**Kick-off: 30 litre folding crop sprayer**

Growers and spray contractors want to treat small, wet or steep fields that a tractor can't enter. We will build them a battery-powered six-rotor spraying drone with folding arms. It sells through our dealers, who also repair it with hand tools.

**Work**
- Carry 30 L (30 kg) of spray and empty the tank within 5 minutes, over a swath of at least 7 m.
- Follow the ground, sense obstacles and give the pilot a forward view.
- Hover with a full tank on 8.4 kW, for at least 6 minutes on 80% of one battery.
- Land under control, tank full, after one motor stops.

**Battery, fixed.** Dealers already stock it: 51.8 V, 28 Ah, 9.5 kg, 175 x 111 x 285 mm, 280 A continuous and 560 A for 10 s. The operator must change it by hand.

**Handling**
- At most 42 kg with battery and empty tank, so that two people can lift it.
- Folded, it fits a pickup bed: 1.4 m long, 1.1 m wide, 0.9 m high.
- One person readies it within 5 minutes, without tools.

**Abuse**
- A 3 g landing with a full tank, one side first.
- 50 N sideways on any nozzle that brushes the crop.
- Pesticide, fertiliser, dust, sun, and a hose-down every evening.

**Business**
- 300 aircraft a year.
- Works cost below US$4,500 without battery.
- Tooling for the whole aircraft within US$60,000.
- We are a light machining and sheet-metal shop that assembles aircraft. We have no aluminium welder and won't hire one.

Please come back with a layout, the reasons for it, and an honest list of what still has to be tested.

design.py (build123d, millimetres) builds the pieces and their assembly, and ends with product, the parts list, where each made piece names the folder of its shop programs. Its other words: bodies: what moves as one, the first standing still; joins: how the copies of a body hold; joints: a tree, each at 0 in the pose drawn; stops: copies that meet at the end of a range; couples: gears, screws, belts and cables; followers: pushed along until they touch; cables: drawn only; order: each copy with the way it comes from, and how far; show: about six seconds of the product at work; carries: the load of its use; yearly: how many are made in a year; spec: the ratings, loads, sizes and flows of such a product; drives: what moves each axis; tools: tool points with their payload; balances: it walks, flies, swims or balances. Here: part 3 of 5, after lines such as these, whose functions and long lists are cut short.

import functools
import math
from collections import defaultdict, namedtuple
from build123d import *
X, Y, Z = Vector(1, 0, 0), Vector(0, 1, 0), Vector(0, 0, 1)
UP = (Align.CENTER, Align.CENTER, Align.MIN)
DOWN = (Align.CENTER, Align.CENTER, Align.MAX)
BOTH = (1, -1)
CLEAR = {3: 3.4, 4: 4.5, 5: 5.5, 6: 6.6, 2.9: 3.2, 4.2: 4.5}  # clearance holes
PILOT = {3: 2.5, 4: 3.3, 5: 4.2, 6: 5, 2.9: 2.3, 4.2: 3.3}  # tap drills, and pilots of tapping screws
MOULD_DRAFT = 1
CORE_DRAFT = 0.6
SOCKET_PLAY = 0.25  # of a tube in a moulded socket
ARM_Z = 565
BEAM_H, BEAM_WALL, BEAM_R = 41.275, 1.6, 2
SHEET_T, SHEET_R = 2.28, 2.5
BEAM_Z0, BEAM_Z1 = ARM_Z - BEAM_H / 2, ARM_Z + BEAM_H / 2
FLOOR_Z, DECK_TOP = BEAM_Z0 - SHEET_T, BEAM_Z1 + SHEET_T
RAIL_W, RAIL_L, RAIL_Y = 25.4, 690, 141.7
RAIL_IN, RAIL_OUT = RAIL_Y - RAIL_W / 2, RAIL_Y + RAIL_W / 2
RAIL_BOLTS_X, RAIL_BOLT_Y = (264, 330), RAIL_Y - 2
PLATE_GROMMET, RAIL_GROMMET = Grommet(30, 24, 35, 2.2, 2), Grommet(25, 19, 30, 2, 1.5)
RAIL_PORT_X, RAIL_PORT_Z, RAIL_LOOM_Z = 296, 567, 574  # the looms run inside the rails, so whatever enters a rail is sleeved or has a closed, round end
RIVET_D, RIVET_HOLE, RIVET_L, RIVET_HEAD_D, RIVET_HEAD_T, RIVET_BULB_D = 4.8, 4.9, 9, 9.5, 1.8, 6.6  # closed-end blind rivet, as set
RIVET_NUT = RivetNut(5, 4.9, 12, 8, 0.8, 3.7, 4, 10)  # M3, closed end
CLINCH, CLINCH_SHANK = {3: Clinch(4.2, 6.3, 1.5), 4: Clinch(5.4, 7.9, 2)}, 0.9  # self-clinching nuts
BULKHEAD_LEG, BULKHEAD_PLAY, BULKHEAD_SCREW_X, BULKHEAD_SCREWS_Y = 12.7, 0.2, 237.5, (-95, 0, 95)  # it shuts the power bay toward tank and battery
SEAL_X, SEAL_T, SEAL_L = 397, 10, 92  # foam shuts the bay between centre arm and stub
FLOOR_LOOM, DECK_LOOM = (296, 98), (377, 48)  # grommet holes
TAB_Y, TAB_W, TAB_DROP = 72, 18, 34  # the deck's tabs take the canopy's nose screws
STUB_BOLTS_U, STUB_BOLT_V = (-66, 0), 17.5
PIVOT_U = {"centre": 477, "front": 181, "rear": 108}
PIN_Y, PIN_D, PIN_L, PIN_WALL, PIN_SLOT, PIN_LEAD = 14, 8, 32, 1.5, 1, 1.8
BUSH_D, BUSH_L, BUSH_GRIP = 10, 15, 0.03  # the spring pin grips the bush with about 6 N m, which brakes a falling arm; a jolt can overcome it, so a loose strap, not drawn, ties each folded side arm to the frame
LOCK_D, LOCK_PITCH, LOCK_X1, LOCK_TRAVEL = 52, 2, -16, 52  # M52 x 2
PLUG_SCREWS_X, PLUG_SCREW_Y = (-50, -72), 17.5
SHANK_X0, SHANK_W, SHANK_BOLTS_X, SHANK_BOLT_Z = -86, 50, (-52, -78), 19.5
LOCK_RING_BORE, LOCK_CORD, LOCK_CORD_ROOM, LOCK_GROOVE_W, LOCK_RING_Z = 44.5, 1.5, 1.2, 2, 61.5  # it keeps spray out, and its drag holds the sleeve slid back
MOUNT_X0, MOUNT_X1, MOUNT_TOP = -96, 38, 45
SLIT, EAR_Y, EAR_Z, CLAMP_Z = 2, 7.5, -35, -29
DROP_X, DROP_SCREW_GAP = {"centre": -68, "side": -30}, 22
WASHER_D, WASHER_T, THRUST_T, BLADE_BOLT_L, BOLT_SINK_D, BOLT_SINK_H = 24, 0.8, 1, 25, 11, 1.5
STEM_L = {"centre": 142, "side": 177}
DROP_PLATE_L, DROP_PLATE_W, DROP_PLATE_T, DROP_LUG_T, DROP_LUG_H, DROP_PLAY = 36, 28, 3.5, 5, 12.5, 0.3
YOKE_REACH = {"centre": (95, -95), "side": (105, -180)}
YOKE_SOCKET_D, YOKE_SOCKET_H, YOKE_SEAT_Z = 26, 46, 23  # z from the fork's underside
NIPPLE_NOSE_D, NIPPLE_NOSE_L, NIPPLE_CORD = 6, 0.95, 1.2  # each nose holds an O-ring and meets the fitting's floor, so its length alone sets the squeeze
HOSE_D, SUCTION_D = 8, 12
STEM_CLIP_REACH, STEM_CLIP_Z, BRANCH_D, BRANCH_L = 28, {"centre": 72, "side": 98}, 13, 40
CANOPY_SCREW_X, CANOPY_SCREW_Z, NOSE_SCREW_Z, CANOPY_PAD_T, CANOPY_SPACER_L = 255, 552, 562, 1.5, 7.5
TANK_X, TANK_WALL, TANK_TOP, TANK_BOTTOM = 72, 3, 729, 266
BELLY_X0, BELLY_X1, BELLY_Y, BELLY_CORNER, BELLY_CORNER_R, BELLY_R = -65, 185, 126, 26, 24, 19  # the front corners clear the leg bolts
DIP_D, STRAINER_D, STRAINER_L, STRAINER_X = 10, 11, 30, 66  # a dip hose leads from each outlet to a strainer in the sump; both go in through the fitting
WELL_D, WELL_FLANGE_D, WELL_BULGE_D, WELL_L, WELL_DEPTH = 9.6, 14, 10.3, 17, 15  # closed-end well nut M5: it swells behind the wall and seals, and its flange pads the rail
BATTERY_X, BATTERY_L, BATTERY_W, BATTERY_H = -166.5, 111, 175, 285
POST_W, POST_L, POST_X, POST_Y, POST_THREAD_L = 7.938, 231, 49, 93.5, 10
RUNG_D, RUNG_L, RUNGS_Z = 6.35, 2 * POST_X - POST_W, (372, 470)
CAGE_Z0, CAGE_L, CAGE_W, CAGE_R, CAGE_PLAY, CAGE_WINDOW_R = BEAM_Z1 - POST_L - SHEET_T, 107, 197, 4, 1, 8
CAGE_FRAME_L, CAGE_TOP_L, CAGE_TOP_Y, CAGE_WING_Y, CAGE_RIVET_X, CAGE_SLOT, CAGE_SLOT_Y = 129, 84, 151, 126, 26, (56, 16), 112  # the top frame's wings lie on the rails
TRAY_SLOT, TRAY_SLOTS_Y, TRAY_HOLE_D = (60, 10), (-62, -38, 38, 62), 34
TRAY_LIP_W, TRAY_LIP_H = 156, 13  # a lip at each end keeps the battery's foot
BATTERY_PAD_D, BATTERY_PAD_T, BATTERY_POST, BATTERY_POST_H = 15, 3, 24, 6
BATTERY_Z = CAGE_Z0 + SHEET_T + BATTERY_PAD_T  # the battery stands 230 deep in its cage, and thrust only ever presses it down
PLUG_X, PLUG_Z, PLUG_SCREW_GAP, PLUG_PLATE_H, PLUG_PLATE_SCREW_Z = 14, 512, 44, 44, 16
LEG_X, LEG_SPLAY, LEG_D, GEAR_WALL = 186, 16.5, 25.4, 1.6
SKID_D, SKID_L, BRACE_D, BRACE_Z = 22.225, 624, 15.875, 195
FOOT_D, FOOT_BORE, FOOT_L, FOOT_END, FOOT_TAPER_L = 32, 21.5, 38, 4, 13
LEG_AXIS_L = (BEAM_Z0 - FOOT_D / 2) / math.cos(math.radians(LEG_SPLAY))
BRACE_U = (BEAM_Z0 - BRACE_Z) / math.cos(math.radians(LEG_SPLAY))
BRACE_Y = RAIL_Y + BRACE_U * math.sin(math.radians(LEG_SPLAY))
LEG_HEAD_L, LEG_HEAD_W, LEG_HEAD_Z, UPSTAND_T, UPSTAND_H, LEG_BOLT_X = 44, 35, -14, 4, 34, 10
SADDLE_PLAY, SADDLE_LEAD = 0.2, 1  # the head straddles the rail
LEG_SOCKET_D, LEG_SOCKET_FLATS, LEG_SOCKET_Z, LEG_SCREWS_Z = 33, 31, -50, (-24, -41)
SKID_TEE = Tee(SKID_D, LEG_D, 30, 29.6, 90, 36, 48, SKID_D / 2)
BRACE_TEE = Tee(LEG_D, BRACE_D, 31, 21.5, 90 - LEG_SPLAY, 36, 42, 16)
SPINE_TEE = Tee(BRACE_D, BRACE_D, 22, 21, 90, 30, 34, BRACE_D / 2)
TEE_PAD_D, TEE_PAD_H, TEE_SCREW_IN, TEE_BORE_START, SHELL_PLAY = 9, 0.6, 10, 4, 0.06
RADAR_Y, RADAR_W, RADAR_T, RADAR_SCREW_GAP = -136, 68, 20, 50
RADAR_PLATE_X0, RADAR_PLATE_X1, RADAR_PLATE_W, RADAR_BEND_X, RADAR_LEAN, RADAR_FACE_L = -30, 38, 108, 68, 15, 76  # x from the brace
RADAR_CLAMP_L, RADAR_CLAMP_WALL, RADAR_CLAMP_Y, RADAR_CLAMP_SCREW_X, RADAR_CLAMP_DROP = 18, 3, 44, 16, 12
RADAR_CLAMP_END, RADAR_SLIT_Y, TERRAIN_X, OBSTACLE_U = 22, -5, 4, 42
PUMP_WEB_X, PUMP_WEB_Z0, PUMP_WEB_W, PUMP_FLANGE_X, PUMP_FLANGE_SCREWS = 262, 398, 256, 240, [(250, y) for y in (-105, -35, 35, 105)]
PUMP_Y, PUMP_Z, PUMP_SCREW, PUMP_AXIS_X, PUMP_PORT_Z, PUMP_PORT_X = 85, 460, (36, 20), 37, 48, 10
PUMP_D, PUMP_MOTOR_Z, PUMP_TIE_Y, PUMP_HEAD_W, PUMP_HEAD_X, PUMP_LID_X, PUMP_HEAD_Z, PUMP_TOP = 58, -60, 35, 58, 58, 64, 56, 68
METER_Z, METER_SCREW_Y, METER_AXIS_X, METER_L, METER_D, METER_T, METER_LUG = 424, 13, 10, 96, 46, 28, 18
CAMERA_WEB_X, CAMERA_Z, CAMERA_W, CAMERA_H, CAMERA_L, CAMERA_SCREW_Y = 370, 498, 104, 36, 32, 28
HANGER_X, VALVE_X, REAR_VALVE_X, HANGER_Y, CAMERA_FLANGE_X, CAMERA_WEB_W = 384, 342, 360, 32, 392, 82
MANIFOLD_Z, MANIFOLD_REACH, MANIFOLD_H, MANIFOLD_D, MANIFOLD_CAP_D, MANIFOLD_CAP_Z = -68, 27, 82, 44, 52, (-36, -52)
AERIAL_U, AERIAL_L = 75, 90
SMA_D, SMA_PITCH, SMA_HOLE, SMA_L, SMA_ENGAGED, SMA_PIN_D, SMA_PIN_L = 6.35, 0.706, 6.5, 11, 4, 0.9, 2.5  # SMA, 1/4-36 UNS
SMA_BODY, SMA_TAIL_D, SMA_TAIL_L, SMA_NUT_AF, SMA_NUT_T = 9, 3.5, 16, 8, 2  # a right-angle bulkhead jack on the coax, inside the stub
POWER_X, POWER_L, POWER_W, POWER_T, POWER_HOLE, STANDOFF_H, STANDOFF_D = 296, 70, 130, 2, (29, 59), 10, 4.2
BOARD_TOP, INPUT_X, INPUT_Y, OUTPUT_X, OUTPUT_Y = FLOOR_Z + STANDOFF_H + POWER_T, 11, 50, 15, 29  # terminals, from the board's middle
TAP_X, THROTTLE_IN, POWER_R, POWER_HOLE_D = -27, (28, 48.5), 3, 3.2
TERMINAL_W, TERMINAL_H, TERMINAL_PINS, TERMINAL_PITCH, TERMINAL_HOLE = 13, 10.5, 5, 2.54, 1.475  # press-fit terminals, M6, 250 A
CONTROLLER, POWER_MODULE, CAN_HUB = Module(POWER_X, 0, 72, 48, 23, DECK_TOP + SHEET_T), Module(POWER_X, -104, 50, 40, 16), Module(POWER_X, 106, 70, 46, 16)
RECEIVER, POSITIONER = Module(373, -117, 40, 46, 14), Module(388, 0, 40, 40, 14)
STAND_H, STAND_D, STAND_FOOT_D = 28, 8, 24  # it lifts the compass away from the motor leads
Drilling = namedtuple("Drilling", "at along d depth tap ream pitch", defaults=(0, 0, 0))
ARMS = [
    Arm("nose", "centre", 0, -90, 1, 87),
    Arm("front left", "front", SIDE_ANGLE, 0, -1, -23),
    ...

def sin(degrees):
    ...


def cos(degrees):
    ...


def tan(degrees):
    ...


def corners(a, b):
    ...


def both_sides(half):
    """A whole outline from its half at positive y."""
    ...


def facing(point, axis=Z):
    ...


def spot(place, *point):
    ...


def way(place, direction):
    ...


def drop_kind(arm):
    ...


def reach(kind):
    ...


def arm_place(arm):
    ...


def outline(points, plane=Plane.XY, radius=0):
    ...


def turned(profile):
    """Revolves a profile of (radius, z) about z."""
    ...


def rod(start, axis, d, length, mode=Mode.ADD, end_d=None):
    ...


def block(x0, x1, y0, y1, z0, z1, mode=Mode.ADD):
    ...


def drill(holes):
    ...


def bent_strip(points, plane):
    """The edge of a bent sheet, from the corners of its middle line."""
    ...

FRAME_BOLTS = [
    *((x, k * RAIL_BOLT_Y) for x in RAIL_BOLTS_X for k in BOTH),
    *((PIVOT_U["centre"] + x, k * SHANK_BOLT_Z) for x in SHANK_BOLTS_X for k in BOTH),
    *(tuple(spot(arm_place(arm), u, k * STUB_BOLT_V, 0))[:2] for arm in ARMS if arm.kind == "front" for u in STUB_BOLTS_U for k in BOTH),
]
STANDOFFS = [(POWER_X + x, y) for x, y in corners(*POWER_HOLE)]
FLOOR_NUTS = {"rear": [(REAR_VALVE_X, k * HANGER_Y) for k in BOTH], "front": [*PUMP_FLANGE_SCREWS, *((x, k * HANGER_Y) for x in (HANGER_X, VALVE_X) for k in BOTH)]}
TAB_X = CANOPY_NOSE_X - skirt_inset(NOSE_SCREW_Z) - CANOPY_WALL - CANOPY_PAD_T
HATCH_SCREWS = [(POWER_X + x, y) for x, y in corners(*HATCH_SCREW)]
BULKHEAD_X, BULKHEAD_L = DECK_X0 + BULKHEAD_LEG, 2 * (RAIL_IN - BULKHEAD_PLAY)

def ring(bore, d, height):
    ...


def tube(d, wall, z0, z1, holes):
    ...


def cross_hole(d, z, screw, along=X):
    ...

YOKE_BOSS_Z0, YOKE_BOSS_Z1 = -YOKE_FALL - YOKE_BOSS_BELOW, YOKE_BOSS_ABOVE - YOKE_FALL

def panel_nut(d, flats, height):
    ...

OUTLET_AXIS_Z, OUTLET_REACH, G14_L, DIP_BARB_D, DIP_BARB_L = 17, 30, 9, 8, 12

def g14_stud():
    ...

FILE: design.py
def make_strainer():
    """Its weight keeps it on the sump's floor; x runs toward its barb."""
    with BuildPart() as part:
        rod((0, 0, 0), X, STRAINER_D, STRAINER_L)
        rod((STRAINER_L, 0, 0), X, DIP_BARB_D, DIP_BARB_L)
        rod((2, 0, 0), X, DIP_BARB_D - 1.5, STRAINER_L + DIP_BARB_L, Mode.SUBTRACT)
        with Locations((STRAINER_L / 2, 0, 0)), GridLocations(13, 1, 2, 1):
            Box(10, STRAINER_D, 5, mode=Mode.SUBTRACT)  # windows, their mesh left out
    return part.part


def make_level_switch():
    """It stands in the sump, and its float drops when 0.35 litres are left."""
    with BuildPart() as part:
        g14_stud()
        rod((0, 0, 6), Z, 10, 8)
        rod((0, 0, -G14_L), -Z, 6, 27)
        rod((0, 0, -G14_L - 4), -Z, 11, 18)
    return part.part


def make_well_nut():
    """The origin is on the outside of the tank's wall; a bead keeps it there until the screw swells it"""
    flange, r = RAIL_IN - BELLY_Y, WELL_D / 2
    with BuildPart() as part:
        turned([(2.5, flange), (WELL_FLANGE_D / 2 - 1, flange), (WELL_FLANGE_D / 2, flange - 1), (WELL_FLANGE_D / 2, 0), (r, 0), (r, -TANK_WALL), (WELL_BULGE_D / 2, -TANK_WALL - 1),
                (WELL_BULGE_D / 2, -TANK_WALL - 3), (r, -TANK_WALL - 5), (r, -WELL_L), (0, -WELL_L), (0, -WELL_DEPTH), (2.5, -WELL_DEPTH)])
    return part.part


# ---------------------------------------------------------------- battery and cage

POSTS, POST_Z0 = corners(POST_X, POST_Y), CAGE_Z0 + SHEET_T
# All four posts are alike; the right ones take the socket's plate.
POST_HOLES = [
    *(Drilling((0, 0, z), along, PILOT[4], POST_THREAD_L, tap=4) for z, along in ((0, Z), (POST_L, -Z))),
    *(Drilling((-POST_W / 2, 0, z - POST_Z0), X, CLEAR[3], POST_W) for z in RUNGS_Z),
    *(Drilling((0, -POST_W / 2, PLUG_Z + k * PLUG_PLATE_SCREW_Z - POST_Z0), Y, PILOT[3], POST_W + 2, tap=3) for k in BOTH),
]


def make_cage_post():
    with BuildPart() as part:
        Box(POST_W, POST_W, POST_L, align=UP)
        drill(POST_HOLES)
    return part.part


RUNG_HOLES = [Drilling((0, 0, k * RUNG_L / 2), -k * Z, PILOT[3], POST_THREAD_L, tap=3) for k in BOTH]


def make_cage_rung():
    with BuildPart() as part:
        Cylinder(RUNG_D / 2, RUNG_L)
        drill(RUNG_HOLES)
    return part.part


def make_cage_frame():
    """The posts hang from its corners, and its window leads the battery in."""
    quarter = [(CAGE_FRAME_L / 2, CAGE_W / 2), (CAGE_TOP_L / 2, CAGE_WING_Y), (CAGE_TOP_L / 2, CAGE_TOP_Y)]
    with BuildPart() as part:
        with BuildSketch():
            add(outline(both_sides([*quarter, *((-x, y) for x, y in reversed(quarter))]), radius=CAGE_R))
            RectangleRounded(BATTERY_L + 2 * CAGE_PLAY, BATTERY_W + 2 * CAGE_PLAY, CAGE_WINDOW_R, mode=Mode.SUBTRACT)
            with Locations((0, CAGE_SLOT_Y), (0, -CAGE_SLOT_Y)):
                SlotOverall(*CAGE_SLOT, mode=Mode.SUBTRACT)
            for points, d in (POSTS, CLEAR[4]), (corners(CAGE_RIVET_X, RAIL_Y), RIVET_HOLE):
                with Locations(*points):
                    Circle(d / 2, mode=Mode.SUBTRACT)
        extrude(amount=SHEET_T, dir=Z)
    return part.part


def make_battery_tray():
    middle, lip = SHEET_T / 2, BATTERY_L / 2 + CAGE_PLAY + SHEET_T / 2
    with BuildPart() as part:
        extrude(bent_strip([(-lip, TRAY_LIP_H), (-lip, middle), (lip, middle), (lip, TRAY_LIP_H)], Plane.XZ), TRAY_LIP_W / 2, both=True)
        with BuildSketch():
            RectangleRounded(CAGE_L, CAGE_W, CAGE_R)
        extrude(amount=SHEET_T)
        with BuildSketch():
            Circle(TRAY_HOLE_D / 2)
            with Locations(*((0, y) for y in TRAY_SLOTS_Y)):
                SlotOverall(*TRAY_SLOT)
            with Locations(*POSTS):
                Circle(CLEAR[4] / 2)
        extrude(amount=SHEET_T, mode=Mode.SUBTRACT)
    return part.part


PLUG_PLATE_SCREWS = corners(POST_X, PLUG_PLATE_SCREW_Z)
PLUG_PLATE_HOLES = [Drilling((PLUG_X + k * PLUG_SCREW_GAP / 2, 0, 0), Z, CLINCH[3].hole, 6) for k in BOTH]


def make_socket_plate():
    """Spans the right posts; z stands out from them."""
    with BuildPart() as part:
        with BuildSketch():
            RectangleRounded(CAGE_L, PLUG_PLATE_H, CAGE_R)
            with Locations(*PLUG_PLATE_SCREWS):
                Circle(CLEAR[3] / 2, mode=Mode.SUBTRACT)
        extrude(amount=SHEET_T)
        drill(PLUG_PLATE_HOLES)
    return part.part


def make_battery_pad():
    with BuildPart() as part:
        Cone(0.42 * BATTERY_PAD_D, BATTERY_PAD_D / 2, BATTERY_PAD_T, align=DOWN)
    return part.part


BATTERY_LEAD_Z, HANDLE_SPAN, HANDLE_RISE = 268, 140, 36
BATTERY_FEET = corners((BATTERY_L - BATTERY_POST) / 2, (BATTERY_W - BATTERY_POST) / 2)


def make_battery():
    with BuildPart() as part:
        with BuildSketch(Plane.XY.offset(BATTERY_POST_H)):
            RectangleRounded(BATTERY_L - 6, BATTERY_W - 6, 7)
        extrude(amount=BATTERY_H - 2 * BATTERY_POST_H)
        for z0, z1 in (BATTERY_POST_H, 30), (BATTERY_H - 38, BATTERY_H - BATTERY_POST_H):
            with BuildSketch(Plane.XY.offset(z0)):
                RectangleRounded(BATTERY_L - 2, BATTERY_W - 2, 8)
            extrude(amount=z1 - z0)
        with BuildSketch():
            with Locations(*BATTERY_FEET):
                RectangleRounded(BATTERY_POST, BATTERY_POST, 8)
        extrude(amount=BATTERY_H)
        chamfer(part.edges().group_by(Axis.Z)[0], 3)
        block(-16, 16, -BATTERY_W / 2 - 6, 0, BATTERY_LEAD_Z - 9, BATTERY_LEAD_Z + 9)
        with BuildSketch(Plane.YZ.shift_origin((0, 0, BATTERY_H - 7))):
            Ellipse(HANDLE_SPAN / 2, HANDLE_RISE + 7)
            Ellipse(HANDLE_SPAN / 2 - 3, HANDLE_RISE + 4, mode=Mode.SUBTRACT)
            split(bisect_by=Plane.XZ, keep=Keep.BOTTOM)
        extrude(amount=12, both=True)
    return part.part


TIE_X, TIE_W, TIE_T = 40, 20, 1.5  # the strap runs beside the battery's handle, clear of its leads


def make_battery_strap():
    """Webbing with a cam buckle, in the battery's coordinates; the hooks at its ends catch under the rails and aren't drawn."""
    edges = []
    for t in 0, TIE_T:
        half = [(RAIL_OUT + t, BEAM_Z0 - BATTERY_Z), (RAIL_OUT + t, BEAM_Z1 - BATTERY_Z + 0.4 * t), (BATTERY_W / 2 + 0.4 * t, BATTERY_H + t)]
        edges.append([*half, *((-y, z) for y, z in reversed(half))])
    with BuildPart() as part:
        extrude(outline([*edges[0], *reversed(edges[1])], Plane.YZ.offset(TIE_X)), TIE_W / 2, both=True)
        block(TIE_X - 13, TIE_X + 13, -20, 20, BATTERY_H - 1, BATTERY_H + 8)
    return part.part


PLUG_DEPTH, PLUG_EAR_T = 18, 3


def make_power_socket():
    """z stands out from the cage; the mouth faces -y."""
    with BuildPart() as part:
        with BuildSketch():
            SlotCenterToCenter(PLUG_SCREW_GAP, 10)
            with Locations((PLUG_SCREW_GAP / 2, 0), (-PLUG_SCREW_GAP / 2, 0)):
                Circle(CLEAR[3] / 2, mode=Mode.SUBTRACT)
        extrude(amount=PLUG_EAR_T)
        block(-16, 16, -14, 14, 0, PLUG_DEPTH)
        block(-14, 14, -14, -4, 2, PLUG_DEPTH - 2, Mode.SUBTRACT)
        extrude(outline([(-12, PLUG_DEPTH), (-7, PLUG_DEPTH), (-7, PLUG_DEPTH + 2)], Plane.YZ), 5, both=True)
    return part.part


def make_power_plug():
    """Its thumb lever hooks behind a ramp on the socket."""
    with BuildPart() as part:
        block(-16, 16, -44, -14, 0.5, PLUG_DEPTH)
        chamfer(part.edges().filter_by(Axis.Y), 3)
        block(-14, 14, -14, -4, 2, PLUG_DEPTH - 2)
        lever = [(-22, 0), (-19, 0), (-19, 2.2), (-6.9, 2.2), (-6.9, 0.3), (-5, 0.3), (-3, 4), (-36, 6), (-36, 4), (-22, 2.5)]
        extrude(outline([(y, PLUG_DEPTH + z) for y, z in lever], Plane.YZ), 5, both=True)
    return part.part


# ---------------------------------------------------------------- landing gear

LEG_LEAN = Rot(-LEG_SPLAY, 0, 0)  # from the rail's axes to the leg's
LEG_SOCKET_BORE = LEG_D + 0.2
LEG_SOCKET_HOLES = [
    *(Drilling(spot(LEG_LEAN, k * LEG_BOLT_X, RAIL_W / 2 + UPSTAND_T, BEAM_H / 2), way(LEG_LEAN, -Y), CLEAR[5], RAIL_W + 2 * UPSTAND_T + 1) for k in BOTH),
    *(Drilling((k * LEG_SOCKET_FLATS / 2, 0, z), -k * X, CLEAR[4.2], 6) for k in BOTH for z in LEG_SCREWS_Z),
]


def leg_socket_section():
    """As extruded, across the frame; the origin is the middle of the rail's underside."""
    cheek = [(UPSTAND_T, 0), (UPSTAND_T, UPSTAND_H), (SADDLE_LEAD, UPSTAND_H), (0, UPSTAND_H - 2 * SADDLE_LEAD), (0, 0)]
    head = [*((RAIL_W / 2 + y, z) for y, z in cheek), *((-RAIL_W / 2 - SADDLE_PLAY - y, z) for y, z in reversed(cheek))]
    foot = [(-LEG_HEAD_W / 2, LEG_HEAD_Z + 6), (-LEG_HEAD_W / 2, LEG_SOCKET_Z), (LEG_HEAD_W / 2, LEG_SOCKET_Z), (LEG_HEAD_W / 2, LEG_HEAD_Z + 6)]
    return [*(tuple(spot(LEG_LEAN, 0, y, z))[1:] for y, z in head), *foot]


def leg_socket_outline():
    with BuildSketch() as socket:
        Circle(LEG_SOCKET_D / 2)
        Rectangle(LEG_SOCKET_FLATS, LEG_SOCKET_D, mode=Mode.INTERSECT)
    return socket.sketch


def make_leg_socket():
    with BuildPart() as part:
        extrude(outline(leg_socket_section(), Plane.YZ), LEG_HEAD_L / 2, both=True)
        split(bisect_by=Plane.XY.offset(LEG_HEAD_Z), keep=Keep.TOP)
        extrude(Plane.XY.offset(LEG_SOCKET_Z) * leg_socket_outline(), LEG_HEAD_Z - LEG_SOCKET_Z)
        rod((0, 0, LEG_HEAD_Z), -Z, LEG_SOCKET_BORE, -LEG_SOCKET_Z, Mode.SUBTRACT)
        drill(LEG_SOCKET_HOLES)
    return part.part


LEG_END = SKID_TEE.seat - LEG_AXIS_L
LEG_HOLES = [*(cross_hole(LEG_D, z, 4.2) for z in LEG_SCREWS_Z), cross_hole(LEG_D, -BRACE_U, 4.2), cross_hole(LEG_D, SKID_TEE.reach - TEE_SCREW_IN - LEG_AXIS_L, 4.2, Y)]
SKID_HOLES = [cross_hole(SKID_D, k * LEG_X, 4.2) for k in BOTH]
BRACE_END, SPINE_END = BRACE_Y - BRACE_TEE.seat, LEG_X - SPINE_TEE.seat
BRACE_HOLES = [*(cross_hole(BRACE_D, k * (BRACE_Y - BRACE_TEE.reach + TEE_SCREW_IN), 4.2) for k in BOTH), cross_hole(BRACE_D, 0, 4.2, Y)]
SPINE_HOLES = [cross_hole(BRACE_D, k * (LEG_X - SPINE_TEE.reach + TEE_SCREW_IN), 4.2) for k in BOTH]


def make_leg():
    return tube(LEG_D, GEAR_WALL, LEG_END, LEG_HEAD_Z, LEG_HOLES)


def make_skid():
    return tube(SKID_D, GEAR_WALL, -SKID_L / 2, SKID_L / 2, SKID_HOLES)


def make_brace():
    return tube(BRACE_D, GEAR_WALL, -BRACE_END, BRACE_END, BRACE_HOLES)


def make_spine():
    return tube(BRACE_D, GEAR_WALL, -SPINE_END, SPINE_END, SPINE_HOLES)


def tee_branch(t):
    return Vector(cos(t.angle), sin(t.angle), 0)


def tee_pads(t):
    """Where the two screws' heads bear."""
    return [Z * (t.run_od / 2 + TEE_PAD_H), tee_branch(t) * (t.reach - TEE_SCREW_IN) + Z * (t.branch_od / 2 + 1.5 * TEE_PAD_H)]


def tee_bores(t):
    """Start, direction, least diameter and length of the three bores."""
    return [(Vector(), X, t.run + SOCKET_PLAY, t.length / 2), (Vector(), -X, t.run + SOCKET_PLAY, t.length / 2),
            (Y * TEE_BORE_START, Y, t.branch + SOCKET_PLAY, t.reach - TEE_BORE_START)]


def screw_pads(t):
    for pad in tee_pads(t):
        rod(pad, -Z, TEE_PAD_D, 3, end_d=TEE_PAD_D + 1)
        rod(pad, -Z, CLEAR[4.2], 7, Mode.SUBTRACT)


def tee(t):
    lean = 2 * tan(CORE_DRAFT)
    with BuildPart() as part:
        rod((-t.length / 2, 0, 0), X, t.run_od, t.length)
        rod((0, 0, 0), Y, t.branch_od, t.reach, end_d=t.branch_od + t.reach * lean)
        screw_pads(t)
        for start, axis, d, length in tee_bores(t):
            rod(start, axis, d, length, Mode.SUBTRACT, d + length * lean)
    return part.part


def make_skid_tee():
    return tee(SKID_TEE)


def half_round(d, x0, x1):
    with BuildPart() as part:
        with BuildSketch():
            with Locations(((x0 + x1) / 2, 0)):
                Rectangle(x1 - x0, 2 * d)
        extrude(amount=d, taper=MOULD_DRAFT)
        rod((x0, 0, 0), X, d, x1 - x0, Mode.INTERSECT)
    return part.part


def make_left_brace_shell():
    """Half of the slanted tee between leg and brace."""
    t = BRACE_TEE
    with BuildPart() as part:
        add(half_round(t.run_od, -t.length / 2, t.length / 2))
        add(half_round(t.branch_od, 0, t.reach), rotation=(0, 0, t.angle))
        screw_pads(t)
        rod((-t.length, 0, 0), X, t.run + SHELL_PLAY, 2 * t.length, Mode.SUBTRACT)
        rod((0, 0, 0), tee_branch(t), t.branch + SHELL_PLAY, t.reach, Mode.SUBTRACT)
    return part.part


def make_right_brace_shell():
    with BuildPart() as part:
        add(mirror(make_left_brace_shell(), Plane.XY, mode=Mode.PRIVATE))
    return part.part


def make_spine_tee():
    return tee(SPINE_TEE)


def make_skid_cap():
    """The origin is the end of the skid."""
    bore, mouth = FOOT_BORE / 2, FOOT_END - FOOT_L
    with BuildPart() as part:
        turned([(0, 0), (0, FOOT_END), (FOOT_D / 2 - 2, FOOT_END), (FOOT_D / 2, FOOT_END - 2), (FOOT_D / 2, mouth + FOOT_TAPER_L), (bore + 2, mouth), (bore, mouth), (bore, 0)])
    return part.part


# ---------------------------------------------------------------- radars, pumps, camera, electronics

RADAR_CLAMP_HOLES = [Drilling((RADAR_CLAMP_SCREW_X, -RADAR_CLAMP_DROP, 0), Y, CLEAR[4], 5), Drilling((RADAR_CLAMP_SCREW_X, 1, 0), -Y, PILOT[4], 7.5, tap=4)]


def radar_clamp_section():
    with BuildSketch() as section:
        Circle(BRACE_D / 2 + RADAR_CLAMP_WALL)
        add(outline([(-4, -RADAR_CLAMP_DROP), (RADAR_CLAMP_END, -RADAR_CLAMP_DROP), (RADAR_CLAMP_END, 1), (-4, 1)]))
        Circle(BRACE_D / 2 + 0.1, mode=Mode.SUBTRACT)
    return section.sketch


def make_radar_clamp():
    with BuildPart() as part:
        extrude(radar_clamp_section(), RADAR_CLAMP_L / 2, both=True)
        block(0, RADAR_CLAMP_END, RADAR_SLIT_Y - SLIT, RADAR_SLIT_Y, -RADAR_CLAMP_L, RADAR_CLAMP_L, Mode.SUBTRACT)
        drill(RADAR_CLAMP_HOLES)
    return part.part


RADAR_PLATE_Z = -RADAR_CLAMP_DROP - SHEET_T / 2
RADAR_FACE = Plane((RADAR_BEND_X, 0, RADAR_PLATE_Z), x_dir=(-sin(RADAR_LEAN), 0, cos(RADAR_LEAN)), z_dir=(cos(RADAR_LEAN), 0, sin(RADAR_LEAN)))
RADAR_SEATS = [Location(Plane((TERRAIN_X, 0, RADAR_PLATE_Z - SHEET_T / 2), x_dir=X, z_dir=-Z)), Location(RADAR_FACE) * Pos(OBSTACLE_U, 0, SHEET_T / 2)]


def make_radar_bracket():
    """The origin is on the front brace's axis."""
    with BuildPart() as part:
        top = RADAR_FACE.from_local_coords((RADAR_FACE_L, 0, 0))
        extrude(bent_strip([(0, RADAR_PLATE_Z), (RADAR_BEND_X, RADAR_PLATE_Z), (top.X, top.Z)], Plane.XZ), RADAR_W / 2, both=True)
        with BuildSketch(Plane.XY.offset(RADAR_PLATE_Z)):
            with Locations(((RADAR_PLATE_X0 + RADAR_PLATE_X1) / 2, 0)):
                RectangleRounded(RADAR_PLATE_X1 - RADAR_PLATE_X0, RADAR_PLATE_W, 5)
            with Locations(*((RADAR_CLAMP_SCREW_X, k * RADAR_CLAMP_Y) for k in BOTH)):
                Circle(CLEAR[4] / 2, mode=Mode.SUBTRACT)
        extrude(amount=SHEET_T / 2, both=True)
        for seat in RADAR_SEATS:
            for k in BOTH:
                rod(spot(seat, k * RADAR_SCREW_GAP / 2, 0, 0), -way(seat, Z), CLEAR[4], SHEET_T, Mode.SUBTRACT)
    return part.part


def radar():
    with BuildPart() as part:
        with BuildSketch():
            RectangleRounded(RADAR_W, RADAR_W, 6)
        extrude(amount=4)
        with BuildSketch(Plane.XY.offset(4)):
            RectangleRounded(RADAR_W - 4, RADAR_W - 4, 5)
        extrude(amount=RADAR_T - 4, taper=4)
        chamfer(part.edges().group_by(Axis.Z)[-1], 1.5)
        for k in BOTH:
            rod((k * RADAR_SCREW_GAP / 2, 0, 0), Z, 4, 8, Mode.SUBTRACT)
    return part.part


def make_terrain_radar():
    return radar()


def make_obstacle_radar():
    return radar()


PUMP_FACE_X = PUMP_WEB_X + SHEET_T
PUMP_TEE_SCREW_Z, PUMP_TEE_LUG_T = 13, 11
PUMP_BRACKET_HOLES = [Drilling((PUMP_FACE_X, 0, PUMP_Z + PUMP_PORT_Z + PUMP_TEE_SCREW_Z), -X, CLINCH[3].hole, 6)]


def hanger(web_x, flange_x, z0, width):
    """An angle under the floor plate."""
    middle = SHEET_T / 2
    extrude(bent_strip([(flange_x, FLOOR_Z - middle), (web_x + middle, FLOOR_Z - middle), (web_x + middle, z0)], Plane.XZ), width / 2, both=True)


def make_pump_bracket():
    with BuildPart() as part:
        hanger(PUMP_WEB_X, PUMP_FLANGE_X, PUMP_WEB_Z0, PUMP_WEB_W)
        with BuildSketch(Plane.YZ.offset(PUMP_WEB_X)):
            with Locations((PUMP_Y, PUMP_Z), (-PUMP_Y, PUMP_Z)):
                with Locations(*corners(*PUMP_SCREW)):
                    Circle(CLEAR[4] / 2)
                with Locations((0, PUMP_PORT_Z)):
                    Circle(11)
                RectangleRounded(36, 40, 8)
            with Locations((METER_SCREW_Y, METER_Z), (-METER_SCREW_Y, METER_Z)):
                Circle(CLEAR[3] / 2)
            with Locations((0, PUMP_Z + 10)):
                RectangleRounded(70, 44, 8)
        extrude(amount=SHEET_T, mode=Mode.SUBTRACT)
        for x, y in PUMP_FLANGE_SCREWS:
            rod((x, y, FLOOR_Z), -Z, CLEAR[4], SHEET_T, Mode.SUBTRACT)
        drill(PUMP_BRACKET_HOLES)
    return part.part


PUMP_SIDE_PORT, PUMP_INLET_L = 47, 24


def make_pump():
    """Brushless diaphragm pump, 140 x 95 x 70, on rubber feet; x stands out from the bracket."""
    foot, half = 6, PUMP_HEAD_W / 2
    with BuildPart() as part:
        # Motor: a can between two flanges, drawn together by tie rods
        rod((PUMP_AXIS_X, 0, PUMP_MOTOR_Z), Z, PUMP_D, -PUMP_MOTOR_Z)
        for z in PUMP_MOTOR_Z, -8:
            with BuildSketch(Plane.XY.offset(z)):
                with Locations((PUMP_AXIS_X, 0)):
                    Circle(PUMP_D / 2 + 1.5)
                    SlotCenterToCenter(2 * PUMP_TIE_Y, 12, rotation=90)
            extrude(amount=7)
        rod((PUMP_AXIS_X, 0, PUMP_MOTOR_Z), -Z, 30, 4, end_d=24)
        for k in BOTH:
            rod((PUMP_AXIS_X, k * PUMP_TIE_Y, PUMP_MOTOR_Z), Z, 5, -PUMP_MOTOR_Z + 3)
            rod((PUMP_AXIS_X, k * PUMP_TIE_Y, PUMP_MOTOR_Z), -Z, 8, 5, end_d=6.5)
        # Crank housing with its ribs, the valve lid, and the driver's box on top
        with BuildSketch(Plane.YZ.offset(foot + 1)):
            add(outline([(half, -2), (half, PUMP_HEAD_Z - 14), (half - 12, PUMP_HEAD_Z), (12 - half, PUMP_HEAD_Z), (-half, PUMP_HEAD_Z - 14), (-half, -2)], radius=5))
        extrude(amount=PUMP_HEAD_X - foot - 1, dir=X)
        for x in range(24, PUMP_HEAD_X, 10):
            block(x - 1.2, x + 1.2, -half - 3, half + 3, 4, PUMP_HEAD_Z - 18)
        with BuildSketch(Plane.YZ.offset(PUMP_HEAD_X)):
            add(outline([(half - 4, 0), (half - 1, PUMP_HEAD_Z - 16), (half - 14, PUMP_HEAD_Z - 1), (14 - half, PUMP_HEAD_Z - 1), (1 - half, PUMP_HEAD_Z - 16), (4 - half, 0)], radius=5))
        extrude(amount=PUMP_LID_X - PUMP_HEAD_X, dir=X)
        with BuildSketch(Plane.YZ.offset(PUMP_LID_X)):
            with Locations((0, 14)):
                SlotOverall(32, 18)
            for k in BOTH:
                with Locations((k * 8, 29)):
                    SlotCenterToCenter(22, 10, rotation=90 - k * 12)
        extrude(amount=5)
        with BuildSketch(Plane.XY.offset(PUMP_HEAD_Z - 12)):
            with Locations((PUMP_AXIS_X, 0)):
                RectangleRounded(34, 42, 4)
        extrude(amount=PUMP_TOP - PUMP_HEAD_Z + 12)
        chamfer(part.edges().group_by(Axis.Z)[-1], 1.5)
        # Foot plate and ports; the outer outlet is plugged
        with BuildSketch(Plane.YZ.offset(foot)):
            RectangleRounded(2 * PUMP_SCREW[0] + 14, 2 * PUMP_SCREW[1] + 22, 6)
        extrude(amount=3)
        for y, z in corners(*PUMP_SCREW):
            rod((0, y, z), X, 12, foot + 6)
            rod((0, y, z), X, 4, 8, Mode.SUBTRACT)
        rod((PUMP_PORT_X, -PUMP_SIDE_PORT, PUMP_PORT_Z), Y, 12, 2 * PUMP_SIDE_PORT)
        for k in BOTH:
            for y, d, length in (half - 10, 17, 14), (PUMP_SIDE_PORT - 7, 15, 5):
                rod((PUMP_PORT_X, k * y, PUMP_PORT_Z), Y * k, d, length)
        rod((-PUMP_INLET_L, 0, PUMP_PORT_Z), X, 15.5, PUMP_INLET_L + PUMP_PORT_X)
        rod((2 - PUMP_INLET_L, 0, PUMP_PORT_Z), X, 19, 6)
        rod((-PUMP_INLET_L, 0, PUMP_PORT_Z), X, SUCTION_D, 16, Mode.SUBTRACT)
        for z0, z1, d in (-56, -8, 31), (PUMP_MOTOR_Z - 4, 36, 8.06), (22, 33, 30):
            rod((PUMP_AXIS_X, 0, z0), Z, d, z1 - z0, Mode.SUBTRACT)
    return part.part


def make_pump_screw():
    """The head of a screw that holds the valve lid."""
    with BuildPart() as part:
        turned([(0, 0), (3.5, 0), (3.5, 1.6), (2.2, 2.8), (0, 2.8)])
        with Locations((0, 0, 2.8)), PolarLocations(0, 2, angular_range=180):
            Box(3.6, 0.9, 2.8, mode=Mode.SUBTRACT)
    return part.part


def make_pump_rotor():
    """Shaft, magnets and the eccentric that works the diaphragm"""
    with BuildPart() as part:
        rod((0, 0, PUMP_MOTOR_Z - 3), Z, 8, 38.9 - PUMP_MOTOR_Z)
        rod((0, 0, -55), Z, 30, 46)
        rod((1.5, 0, 24), Z, 22, 7)
    return part.part


PUMP_TEE_REACH = 21


def make_pump_tee():
    with BuildPart() as part:
        rod((PUMP_PORT_X, -PUMP_TEE_REACH, 0), Y, 14, 2 * PUMP_TEE_REACH)
        rod((PUMP_PORT_X, 0, 0), -Z, 13.5, PUMP_TEE_REACH)
        block(0, PUMP_TEE_LUG_T, -5, 5, 4, PUMP_TEE_SCREW_Z + 5)
        rod((0, 0, PUMP_TEE_SCREW_Z), X, CLEAR[3], PUMP_TEE_LUG_T, Mode.SUBTRACT)
        rod((PUMP_PORT_X, -PUMP_TEE_REACH, 0), Y, HOSE_D, 2 * PUMP_TEE_REACH, Mode.SUBTRACT)
        rod((PUMP_PORT_X, 0, 0), -Z, HOSE_D - 0.2, PUMP_TEE_REACH, Mode.SUBTRACT)
    return part.part


def make_flow_meter():
    """A round case; four lugs hold the lid over its turbine."""
    with BuildPart() as part:
        rod((0, 0, 0), X, METER_D - 2, METER_T - 6)
        with BuildSketch(Plane.YZ.offset(METER_T - 7)):
            Circle(METER_D / 2 + 1)
        extrude(amount=4)
        rod((METER_T - 3, 0, 0), X, METER_D - 8, 3, end_d=METER_D - 12)
        rod((METER_T, 0, 0), X, 14, 2)
        for y, z in corners(METER_LUG, METER_LUG):
            rod((2, y, z), X, 10, METER_T - 4)
            rod((METER_T - 4, y, z), X, 6, 2, Mode.SUBTRACT)
        rod((METER_AXIS_X + 8, 0, 0), Y, 6, METER_D / 2 + 2)
        rod((METER_AXIS_X, 0, -METER_D / 2), Z, 18, METER_D)
        for k in BOTH:
            rod((0, k * METER_SCREW_Y, 0), X, 3, 7, Mode.SUBTRACT)
        rod((METER_AXIS_X, 0, -METER_D / 2), Z, 13, METER_D, Mode.SUBTRACT)
    return part.part


BARB_D, BARB_Z, HOSE_CLIP_W = 7, 30, 5


def make_flow_meter_barbs():
    """For hose of 6 mm bore."""
    root, crest = BARB_D / 2 - 0.5, BARB_D / 2
    half = [(6.5, BARB_Z), (root, BARB_Z), (root, 38), (crest, 38), (root, 43), (crest, 43), (root - 0.3, METER_L / 2), (2.2, METER_L / 2)]
    with BuildPart() as part:
        turned([*half, *((r, -z) for r, z in reversed(half))])
        for k in BOTH:
            with BuildSketch(Plane.XY.offset(k * METER_D / 2)):
                RegularPolygon(7, 6, major_radius=False, rotation=30)
                Circle(6, mode=Mode.SUBTRACT)
            extrude(amount=k * (BARB_Z - 1 - METER_D / 2))
    return part.part


def make_hose_clip():
    """One-ear clamp, pinched shut on the hose."""
    with BuildPart() as part:
        with BuildSketch():
            Circle(HOSE_D / 2 + 0.5)
            with Locations((HOSE_D / 2 + 1, 0)):
                RectangleRounded(4, 3.6, 1)
            Circle(HOSE_D / 2, mode=Mode.SUBTRACT)
        extrude(amount=HOSE_CLIP_W / 2, both=True)
    return part.part


def make_blanking_plug():
    with BuildPart() as part:
        turned([(0, 9), (HOSE_D / 2, 9), (HOSE_D / 2, 0), (6, 0), (6, -2), (5, -3), (0, -3)])
    return part.part


def make_manifold():
    """Shut-off valve with one inlet below and four push-in outlets; a ribbed cap holds its diaphragm."""
    body, cap, (top, seam) = MANIFOLD_D / 2, MANIFOLD_CAP_D / 2, MANIFOLD_CAP_Z
    with BuildPart() as part:
        with BuildSketch():
            SlotCenterToCenter(2 * HANGER_Y, 14, rotation=90)
            with Locations((0, HANGER_Y), (0, -HANGER_Y)):
                Circle(CLEAR[4] / 2, mode=Mode.SUBTRACT)
        extrude(amount=-3)
        with BuildSketch(Plane.XY.offset(-3)):
            RectangleRounded(10, 20, 2)
        extrude(amount=top + 3)
        with BuildSketch(Plane.XZ) as profile:
            add(outline([(0, top + 2), (cap - 1.5, top), (cap - 1.5, seam), (body - 3, seam), (body - 3, seam - 4), (body, seam - 4), (body, 3 - MANIFOLD_H), (8, 1 - MANIFOLD_H), (8, -MANIFOLD_H),
                         (0, -MANIFOLD_H)]))
            for corner, radius in ((cap - 1.5, top), 5), ((body, 3 - MANIFOLD_H), 4):
                fillet(profile.vertices().sort_by_distance(corner)[0], radius)
        revolve(axis=Axis.Z)
        with Locations((0, 0, seam + 0.5)), PolarLocations(cap - 2.5, 12, start_angle=15):
            Cylinder(2.5, top - seam - 6, align=UP)
        for axis in X, -X, Y, -Y:
            rod((0, 0, MANIFOLD_Z), axis, 12, MANIFOLD_REACH)
            rod((0, 0, MANIFOLD_Z), axis, 15, MANIFOLD_REACH - 2)
        for axis in X, -X, Y, -Y:
            rod(Z * MANIFOLD_Z + axis * 14, axis, HOSE_D, MANIFOLD_REACH, Mode.SUBTRACT)
        rod((0, 0, -MANIFOLD_H), Z, HOSE_D, 13, Mode.SUBTRACT)
    return part.part


def make_camera_bracket():
    with BuildPart() as part:
        hanger(CAMERA_WEB_X, CAMERA_FLANGE_X, CAMERA_Z - 12, CAMERA_WEB_W)
        with BuildSketch(Plane.YZ.offset(CAMERA_WEB_X)):
            with Locations((CAMERA_SCREW_Y, CAMERA_Z), (-CAMERA_SCREW_Y, CAMERA_Z)):
                Circle(CLEAR[4] / 2)
        extrude(amount=SHEET_T, mode=Mode.SUBTRACT)
        for k in BOTH:
            rod((HANGER_X, k * HANGER_Y, FLOOR_Z), -Z, CLEAR[4], SHEET_T, Mode.SUBTRACT)
    return part.part


CAMERA_LAMP_Y, CAMERA_LAMP_D, CAMERA_BACK_L, CAMERA_BEZEL = 34, 22, 12, 2.5


def make_camera():
    """A square back with cooling ribs, and a round-ended hood over the lens and both lamps."""
    face = CAMERA_L - 2
    with BuildPart() as part:
        with BuildSketch(Plane.YZ):
            RectangleRounded(CAMERA_W + 8, CAMERA_H, 3)
        extrude(amount=CAMERA_BACK_L)
        for x in 3, 7:
            with BuildSketch(Plane.YZ.offset(x)):
                Rectangle(CAMERA_W + 10, CAMERA_H + 2)
                RectangleRounded(CAMERA_W + 5, CAMERA_H - 3, 2, mode=Mode.SUBTRACT)
            extrude(amount=2, mode=Mode.SUBTRACT)
        with BuildSketch(Plane.YZ.offset(CAMERA_BACK_L)):
            SlotOverall(CAMERA_W, CAMERA_H - 1)
        extrude(amount=CAMERA_L - CAMERA_BACK_L)
        fillet(part.edges().group_by(Axis.X)[-1], 1.5)
        with BuildSketch(Plane.YZ.offset(face)):
            SlotOverall(CAMERA_W - 2 * CAMERA_BEZEL, CAMERA_H - 1 - 2 * CAMERA_BEZEL)
        extrude(amount=2, mode=Mode.SUBTRACT)
        rod((face, 0, 0), X, 24, 4, end_d=21)
        rod((face + 4, 0, 0), -X, 18, 3, Mode.SUBTRACT, 12)
        rod((face + 1, 0, 0), X, 9, 1.5, end_d=5)
        for k in BOTH:
            rod((face, k * CAMERA_LAMP_Y, 0), X, CAMERA_LAMP_D + 3, 1.5)
            rod((CAMERA_L - 3, k * CAMERA_LAMP_Y, 0), X, CAMERA_LAMP_D, 3, Mode.SUBTRACT)
            rod((0, k * CAMERA_SCREW_Y, 0), X, 4, 8, Mode.SUBTRACT)
        for y, z in corners(CAMERA_W / 2, CAMERA_H / 2 - 4):
            rod((CAMERA_BACK_L, y, z), X, 4.5, 1.8)
    return part.part


def make_camera_lamp():
    with BuildPart() as part:
        Cylinder(CAMERA_LAMP_D / 2, 4, align=UP)
        chamfer(part.edges().group_by(Axis.Z)[-1], 1)
        with Locations((0, 0, 4)), GridLocations(6, 6, 2, 2):
            Cone(2.6, 1.2, 1, align=UP)  # a lens over each diode
    return part.part


def make_aerial():
    """The origin is the mouth of its SMA plug."""
    plug = [(0, SMA_ENGAGED - SMA_PIN_L), (SMA_PIN_D / 2, SMA_ENGAGED - SMA_PIN_L), (SMA_PIN_D / 2, SMA_ENGAGED), (SMA_D / 2, SMA_ENGAGED), (SMA_D / 2, 0)]
    with BuildPart() as part:
        turned([*plug, (5, 0), (5, 9), (3.2, 14), (2.6, AERIAL_L - 1), (1.5, AERIAL_L), (0, AERIAL_L)])
    return part.part


def make_aerial_jack():
    """The origin is on the stub's inside wall; the coax is crimped into its tail, and its insulator isn't drawn apart"""
    with BuildPart() as part:
        Box(SMA_BODY, SMA_BODY, SMA_BODY, align=UP)
        rod((0, 0, SMA_BODY / 2), -X, SMA_TAIL_D, SMA_TAIL_L)
        rod((0, 0, 0), -Z, SMA_D, SMA_L)
        rod((0, 0, -SMA_L), Z, SMA_PIN_D, SMA_PIN_L + 1, Mode.SUBTRACT)
    return part.part


def make_aerial_nut():
    return panel_nut(SMA_D, SMA_NUT_AF, SMA_NUT_T)

def make_power_board():
    with BuildPart() as part:
        with BuildSketch():
            RectangleRounded(POWER_L, POWER_W, POWER_R)
            with Locations(*corners(*POWER_HOLE)):
                Circle(POWER_HOLE_D / 2, mode=Mode.SUBTRACT)
            with Locations((INPUT_X, INPUT_Y), (-INPUT_X, INPUT_Y)), GridLocations(TERMINAL_PITCH, TERMINAL_PITCH, TERMINAL_PINS, TERMINAL_PINS):
                Circle(TERMINAL_HOLE / 2, mode=Mode.SUBTRACT)
        extrude(amount=POWER_T)
    return part.part


def cased(module):
    """A cased board with a row of sockets in each side and end."""
    with BuildPart() as part:
        with BuildSketch():
            RectangleRounded(module.length, module.width, 3)
        extrude(amount=module.height)
        chamfer(part.edges().group_by(Axis.Z)[-1], 1.2)
        with Locations((0, 0, module.height / 2)), GridLocations(11, module.width, 3, 2):
            Box(8, 6, 4.5, mode=Mode.SUBTRACT)
        with Locations((0, 0, module.height / 2)), GridLocations(module.length, 11, 2, 3):
            Box(6, 8, 4.5, mode=Mode.SUBTRACT)
    return part.part


def make_flight_controller():
    return cased(CONTROLLER)


def make_power_module():
    return cased(POWER_MODULE)


def make_can_hub():
    return cased(CAN_HUB)


def make_radio_receiver():
    return cased(RECEIVER)


def make_positioning_unit():
    with BuildPart() as part:
        turned([(0, 0), (STAND_FOOT_D / 2, 0), (STAND_FOOT_D / 2, 2), (STAND_D / 2, 5), (STAND_D / 2, STAND_H), (0, STAND_H)])
        rod((0, 0, STAND_H), Z, POSITIONER.length, POSITIONER.height)
        fillet(part.edges().group_by(Axis.Z)[-1], 5)
    return part.part


# ---------------------------------------------------------------- standard parts

BUTTON_HEADS = {3: (5.7, 1.65, 2), 4: (7.6, 2.2, 2.5), 5: (9.5, 2.75, 3)}  # diameter, height, key
CAP_HEADS = {4: (7, 4, 3), 6: (10, 6, 5)}
PAN_HEADS = {2.9: (5.5, 2.4), 4.2: (8, 3.5)}
LOCK_NUTS = {3: (5.5, 2.4, 4), 5: (8, 4.7, 6.2)}  # across flats, hexagon, over the insert


def key_socket(z, key, depth):
    with BuildSketch(Plane.XY.offset(z)) as socket:
        RegularPolygon(key / 2, 6, major_radius=False)
    extrude(socket.sketch, -depth, mode=Mode.SUBTRACT)


def shank(d, length):
    return [(0, -length), (0.38 * d, -length), (d / 2, 0.12 * d - length), (d / 2, 0)]


@functools.cache
def make_button_screw(d, length):
    head, high, key = BUTTON_HEADS[d]
    with BuildPart() as part:
        turned([*shank(d, length), (head / 2, 0), (head / 2, 0.15 * high), (0.4 * head, 0.55 * high), (0.62 * key, high), (0, high)])
        key_socket(high, key, 0.6 * high)
    return part.part


@functools.cache
def make_cap_screw(d, length):
    head, high, key = CAP_HEADS[d]
    with BuildPart() as part:
        turned([*shank(d, length), (head / 2, 0), (head / 2, 0.9 * high), (0.45 * head, high), (0, high)])
        key_socket(high, key, 0.55 * high)
    return part.part


@functools.cache
def make_tapping_screw(d, length):
    head, high = PAN_HEADS[d]
    with BuildPart() as part:
        turned([(0, -length), (0.1 * d, -length), (d / 2, 0.8 * d - length), (d / 2, 0), (head / 2, 0), (head / 2, 0.58 * high), (0.32 * head, high), (0, high)])
        with Locations((0, 0, high)), PolarLocations(0, 2, angular_range=180):
            Box(0.5 * head, 0.12 * head, high, mode=Mode.SUBTRACT)
    return part.part


@functools.cache
def make_lock_nut(d):
    flats, body, high = LOCK_NUTS[d]
    with BuildPart() as part:
        with BuildSketch():
            RegularPolygon(flats / 2, 6, major_radius=False)
        extrude(amount=body)
        Cylinder(0.45 * flats, high, align=UP)
        Cylinder(d / 2, high, align=UP, mode=Mode.SUBTRACT)
    return part.part


def make_clinch_nut(d):
    with BuildPart() as part:
        hole, body, high = CLINCH[d]
        turned([(d / 2, -CLINCH_SHANK), (hole / 2, -CLINCH_SHANK), (hole / 2, 0), (body / 2, 0), (body / 2, high), (d / 2, high)])
    return part.part


def make_rivet_nut():
    """As sold; setting folds its neck behind the wall"""
    n = RIVET_NUT
    with BuildPart() as part:
        turned([(0, -n.length), (n.d / 2, -n.length), (n.d / 2, 0), (n.head_d / 2, 0), (n.head_d / 2, n.head_t), (n.neck_d / 2, n.head_t), (n.neck_d / 2, -n.neck_l),
                (1.5, -n.neck_l), (1.5, -n.depth), (0, -n.depth)])
        fillet(part.edges().group_by(Axis.Z)[0], 1.5)
    return part.part


def make_cage_rivet():
    """As set through the cage's frame and the rail's wall."""
    grip = SHEET_T + BEAM_WALL
    with BuildPart() as part:
        turned([(0, -RIVET_L), (RIVET_D / 2, -RIVET_L), (RIVET_D / 2, -grip - 3), (RIVET_BULB_D / 2, -grip - 1.5), (RIVET_BULB_D / 2, -grip), (RIVET_D / 2, -grip), (RIVET_D / 2, 0),
                (RIVET_HEAD_D / 2, 0), (RIVET_HEAD_D / 2, 0.3 * RIVET_HEAD_T), (0.3 * RIVET_HEAD_D, RIVET_HEAD_T), (1.3, RIVET_HEAD_T), (1.3, 0), (0, 0)])
        fillet(part.edges().group_by(Axis.Z)[0], 1.5)
    return part.part


def make_blade_bolt():
    return make_cap_screw(6, BLADE_BOLT_L)


def o_ring(bore, cord):
    with BuildPart() as part:
        Torus((bore + cord) / 2, cord / 2)
    return part.part


def make_lock_ring():
    return o_ring(LOCK_RING_BORE, LOCK_CORD)


def make_nipple_ring():
    return o_ring(NIPPLE_NOSE_D, NIPPLE_CORD)


def make_hinge_pin():
    """Slotted spring pin, as fitted; its slot lies in the line of the stop's load."""
    with BuildPart() as part:
        Cylinder(PIN_D / 2, PIN_L, align=UP)
        chamfer(part.edges().filter_by(GeomType.CIRCLE), PIN_LEAD, PIN_WALL / 2)
        Cylinder(PIN_D / 2 - PIN_WALL, PIN_L, align=UP, mode=Mode.SUBTRACT)
        block(0, PIN_D, -PIN_SLOT / 2, PIN_SLOT / 2, 0, PIN_L, Mode.SUBTRACT)
    return part.part


def make_hinge_bush():
    return ring(PIN_D - BUSH_GRIP, BUSH_D, BUSH_L)


def make_standoff():
    return ring(3, STANDOFF_D, STANDOFF_H)


def rubber_grommet(size):
    """The panel lies below z = 0."""
    with BuildPart() as part:
        with Locations((0, 0, size.flange / 2), (0, 0, -size.panel - size.flange / 2)):
            Cylinder(size.d / 2, size.flange)
        fillet(part.edges(), 0.4 * size.flange)
        Cylinder(size.hole / 2, size.panel, align=DOWN)
        rod((0, 0, size.flange), -Z, size.bore, size.panel + 2 * size.flange, Mode.SUBTRACT)
        fillet(part.edges().filter_by(GeomType.CIRCLE).filter_by(lambda e: abs(e.radius - size.bore / 2) < 0.01), 0.2 * size.flange)
    return part.part


def make_plate_grommet():
    return rubber_grommet(PLATE_GROMMET)


def make_rail_grommet():
    return rubber_grommet(RAIL_GROMMET)


def make_canopy_pad():
    return ring(3.2, 9, CANOPY_PAD_T)


def make_canopy_spacer():
    return ring(3.2, 9, CANOPY_SPACER_L)


# ---------------------------------------------------------------- where every copy stands, and how it gets there

PLACES, BODIES, JOINS = defaultdict(list), defaultdict(list, frame=[]), []
JOINTS, STOPS, COUPLES, FOLLOWERS, DRIVES = [], [], [], [], []
ENDS = {"front": Rot(0, 0, 0), "rear": Rot(0, 0, 180)}


def put(piece, place, body="frame"):
    PLACES[piece].append(place)
    BODIES[body].append(f"{piece}-{len(PLACES[piece])}")
    return BODIES[body][-1]


def join(kind, host, *copies):
    JOINS.extend([copy, host, kind] for copy in copies)


def xyz(vector):
    return [round(v, 3) + 0.0 for v in vector]


def step(copies, comes_from=None, travel=0):
    copies = [copies] if isinstance(copies, str) else list(copies)
    return {"put": copies} if comes_from is None else {"put": copies, "from": xyz(comes_from), "travel": travel}


def group(name, steps, comes_from=None, travel=0):
    return [{"group": name, "steps": steps}, step("@" + name, comes_from, travel)]


def screws(piece, place, points, heads, body="frame", travel=25):
    """One step that puts a screw or nut at each point, with its head toward heads."""
    return step([put(piece, place * facing(point, heads), body) for point in points], way(place, heads), travel)


def clinched(size, host, place, points, side):
    """One step that presses self-clinching nuts into a sheet; the sheet flows into their undercut"""
    nuts = screws(f"Clinch nut M{size}", place, points, side, travel=10)
    join("press", host, *nuts["put"])
    return nuts


def hinge(name, on, moves, place, axis=Z, **more):
    JOINTS.append({"name": name, "type": "hinge", "on": on, "moves": moves, "at": xyz(place.position), "axis": xyz(way(place, axis)), **more})


def hinge_place(arm):
    return arm_place(arm) * Pos(PIVOT_U[arm.kind], 0, 0) * Rot(arm.roll, 0, 0)


def mount_place(arm):
    return arm_place(arm) * Pos(reach(arm.kind), 0, 0)


def rotor_place(arm):
    return mount_place(arm) * Pos(0, 0, MOUNT_TOP) * Rot(0, 0, arm.blades - arm.azimuth)


def stem_place(arm):
    return mount_place(arm) * Pos(DROP_X[drop_kind(arm)], 0, EAR_Z - DROP_PLATE_T)


def yoke_place(arm):
    return stem_place(arm) * Pos(0, 0, -STEM_L[drop_kind(arm)] - YOKE_SEAT_Z) * Rot(0, 0, 90 * (arm.kind == "centre"))


def branch_place(arm):
    """The hose runs down the tail side of a side stem, and the inboard side of a centre stem."""
    turn = 180 if arm.kind == "centre" else math.copysign(90, sin(arm.azimuth))
    return stem_place(arm) * Rot(0, 0, turn) * Pos(STEM_CLIP_REACH, 0, -STEM_CLIP_Z[drop_kind(arm)])


def nipple_places(arm):
    return [yoke_place(arm) * Pos(x, 0, YOKE_BOSS_Z0) * Rot(0, 0, 180 * (x < 0)) for x in YOKE_REACH[drop_kind(arm)]]


ROOTS, LOCK_OPEN = {}, LOCK_TRAVEL / LOCK_PITCH * 360


def build_rails():
    steps = []
    for k, piece in zip(BOTH, ("Left rail", "Right rail")):
        rail_copy = put(piece, Pos(0, k * RAIL_Y, ARM_Z))
        grommets = [put("Rail grommet", facing((e * k * RAIL_PORT_X, k * (RAIL_IN + (BEAM_WALL + RAIL_GROMMET.panel) / 2), RAIL_PORT_Z), Y * k)) for e in BOTH]
        join("snap", rail_copy, *grommets)
        nuts = screws("Rivet nut", Pos(), [(e * CANOPY_SCREW_X, k * RAIL_OUT, CANOPY_SCREW_Z) for e in BOTH], Y * k)
        join("crimp", rail_copy, *nuts["put"])
        steps += group(piece.lower(), [step(rail_copy), step(grommets, -Y * k, 12), nuts], Z, 60)
    points = [(e * x, k * RAIL_BOLT_Y, BEAM_Z0 + BEAM_WALL) for x in RAIL_BOLTS_X for e in BOTH for k in BOTH]
    return [*steps, screws("Upright spacer", Pos(), points, Z, travel=45)]


def plate_grommets(plate, place, loom):
    grommets = [put("Plate grommet", place * Pos(loom[0], k * loom[1], (SHEET_T + PLATE_GROMMET.panel) / 2)) for k in BOTH]
    join("snap", plate, *grommets)
    return step(grommets, Z, 10)


def build_frame():
    steps = []
    for end, turn in ENDS.items():
        floor = turn * Pos(0, 0, FLOOR_Z)
        plate = put("Floor plate", floor)
        standoffs = [put("Standoff", floor * Pos(x, y, 0)) for x, y in STANDOFFS]
        join("press", plate, *standoffs)  # clinched
        inside = [step(plate), step(standoffs, -Z, 15), clinched(4, plate, floor, [(x, y, SHEET_T) for x, y in FLOOR_NUTS[end]], Z),
                  plate_grommets(plate, floor, FLOOR_LOOM)]
        steps += group(f"{end} floor", inside, -Z, 60) if steps else [*inside, *build_rails()]
    for arm in ARMS:
        place, root = hinge_place(arm), arm_place(arm)
        if arm.kind == "centre":
            ROOTS[arm] = put("Centre hinge root", place)
            steps.append(step(ROOTS[arm], Z, 70))
            continue
        ROOTS[arm], stub_copy = put("Front hinge root" if arm.kind == "front" else "Side hinge root", place), put(f"{arm.kind.capitalize()} stub", root)
        inside = [step(stub_copy)]
        if arm.kind == "front":
            jack = put("Aerial jack", root * Pos(AERIAL_U, 0, BEAM_WALL - BEAM_H / 2))
            inside += [{"put": [jack], "path": [xyz(Z * (SMA_L + 1)), xyz(way(root, X) * 100)]}, screws("Aerial nut", root, [(AERIAL_U, 0, -BEAM_H / 2)], -Z)]
        inside.append(step(ROOTS[arm], way(place, X), 60))
        inside.append(screws("Upright spacer", root, [(u, k * STUB_BOLT_V, BEAM_WALL - BEAM_H / 2) for u in STUB_BOLTS_U for k in BOTH], Z, travel=45))
        for face in BOTH:
            inside.append(screws("Button screw M4x10", root, [(PIVOT_U[arm.kind] + x, k * PLUG_SCREW_Y, face * BEAM_H / 2) for x in PLUG_SCREWS_X for k in BOTH], Z * face))
        steps += group(f"{arm.name} stub", inside, Z, 70)
    for number, (end, turn) in enumerate(ENDS.items(), 1):
        seals = [put("Bay seal", turn * Pos(SEAL_X, k * (SHANK_W + SEAL_L) / 2, BEAM_Z0)) for k in BOTH]
        join("glue", f"Floor plate-{number}", *seals)
        steps.append(step(seals, Z, 50))
        deck = turn * Pos(0, 0, BEAM_Z1)
        plate = put("Deck plate", deck)
        inside = [step(plate), clinched(3, plate, deck, [(x, y, 0) for x, y in HATCH_SCREWS], -Z),
                  clinched(3, plate, turn, [(TAB_X - SHEET_T, k * TAB_Y, NOSE_SCREW_Z) for k in BOTH], -X),
                  plate_grommets(plate, deck, DECK_LOOM), step(put("Bulkhead", deck * Location(Plane((BULKHEAD_X, 0, 0), x_dir=-Y, z_dir=-Z))), -Z, 20),
                  screws("Tapping screw 2.9", deck, [(BULKHEAD_SCREW_X, y, SHEET_T) for y in BULKHEAD_SCREWS_Y], Z)]
        steps += group(f"{end} deck", inside, Z, 60)
        steps.append(screws("Button screw M5x55", turn, [(x, y, DECK_TOP) for x, y in FRAME_BOLTS], Z, travel=60))
        steps.append(screws("Lock nut M5", turn, [(x, y, FLOOR_Z) for x, y in FRAME_BOLTS], -Z))
    return steps
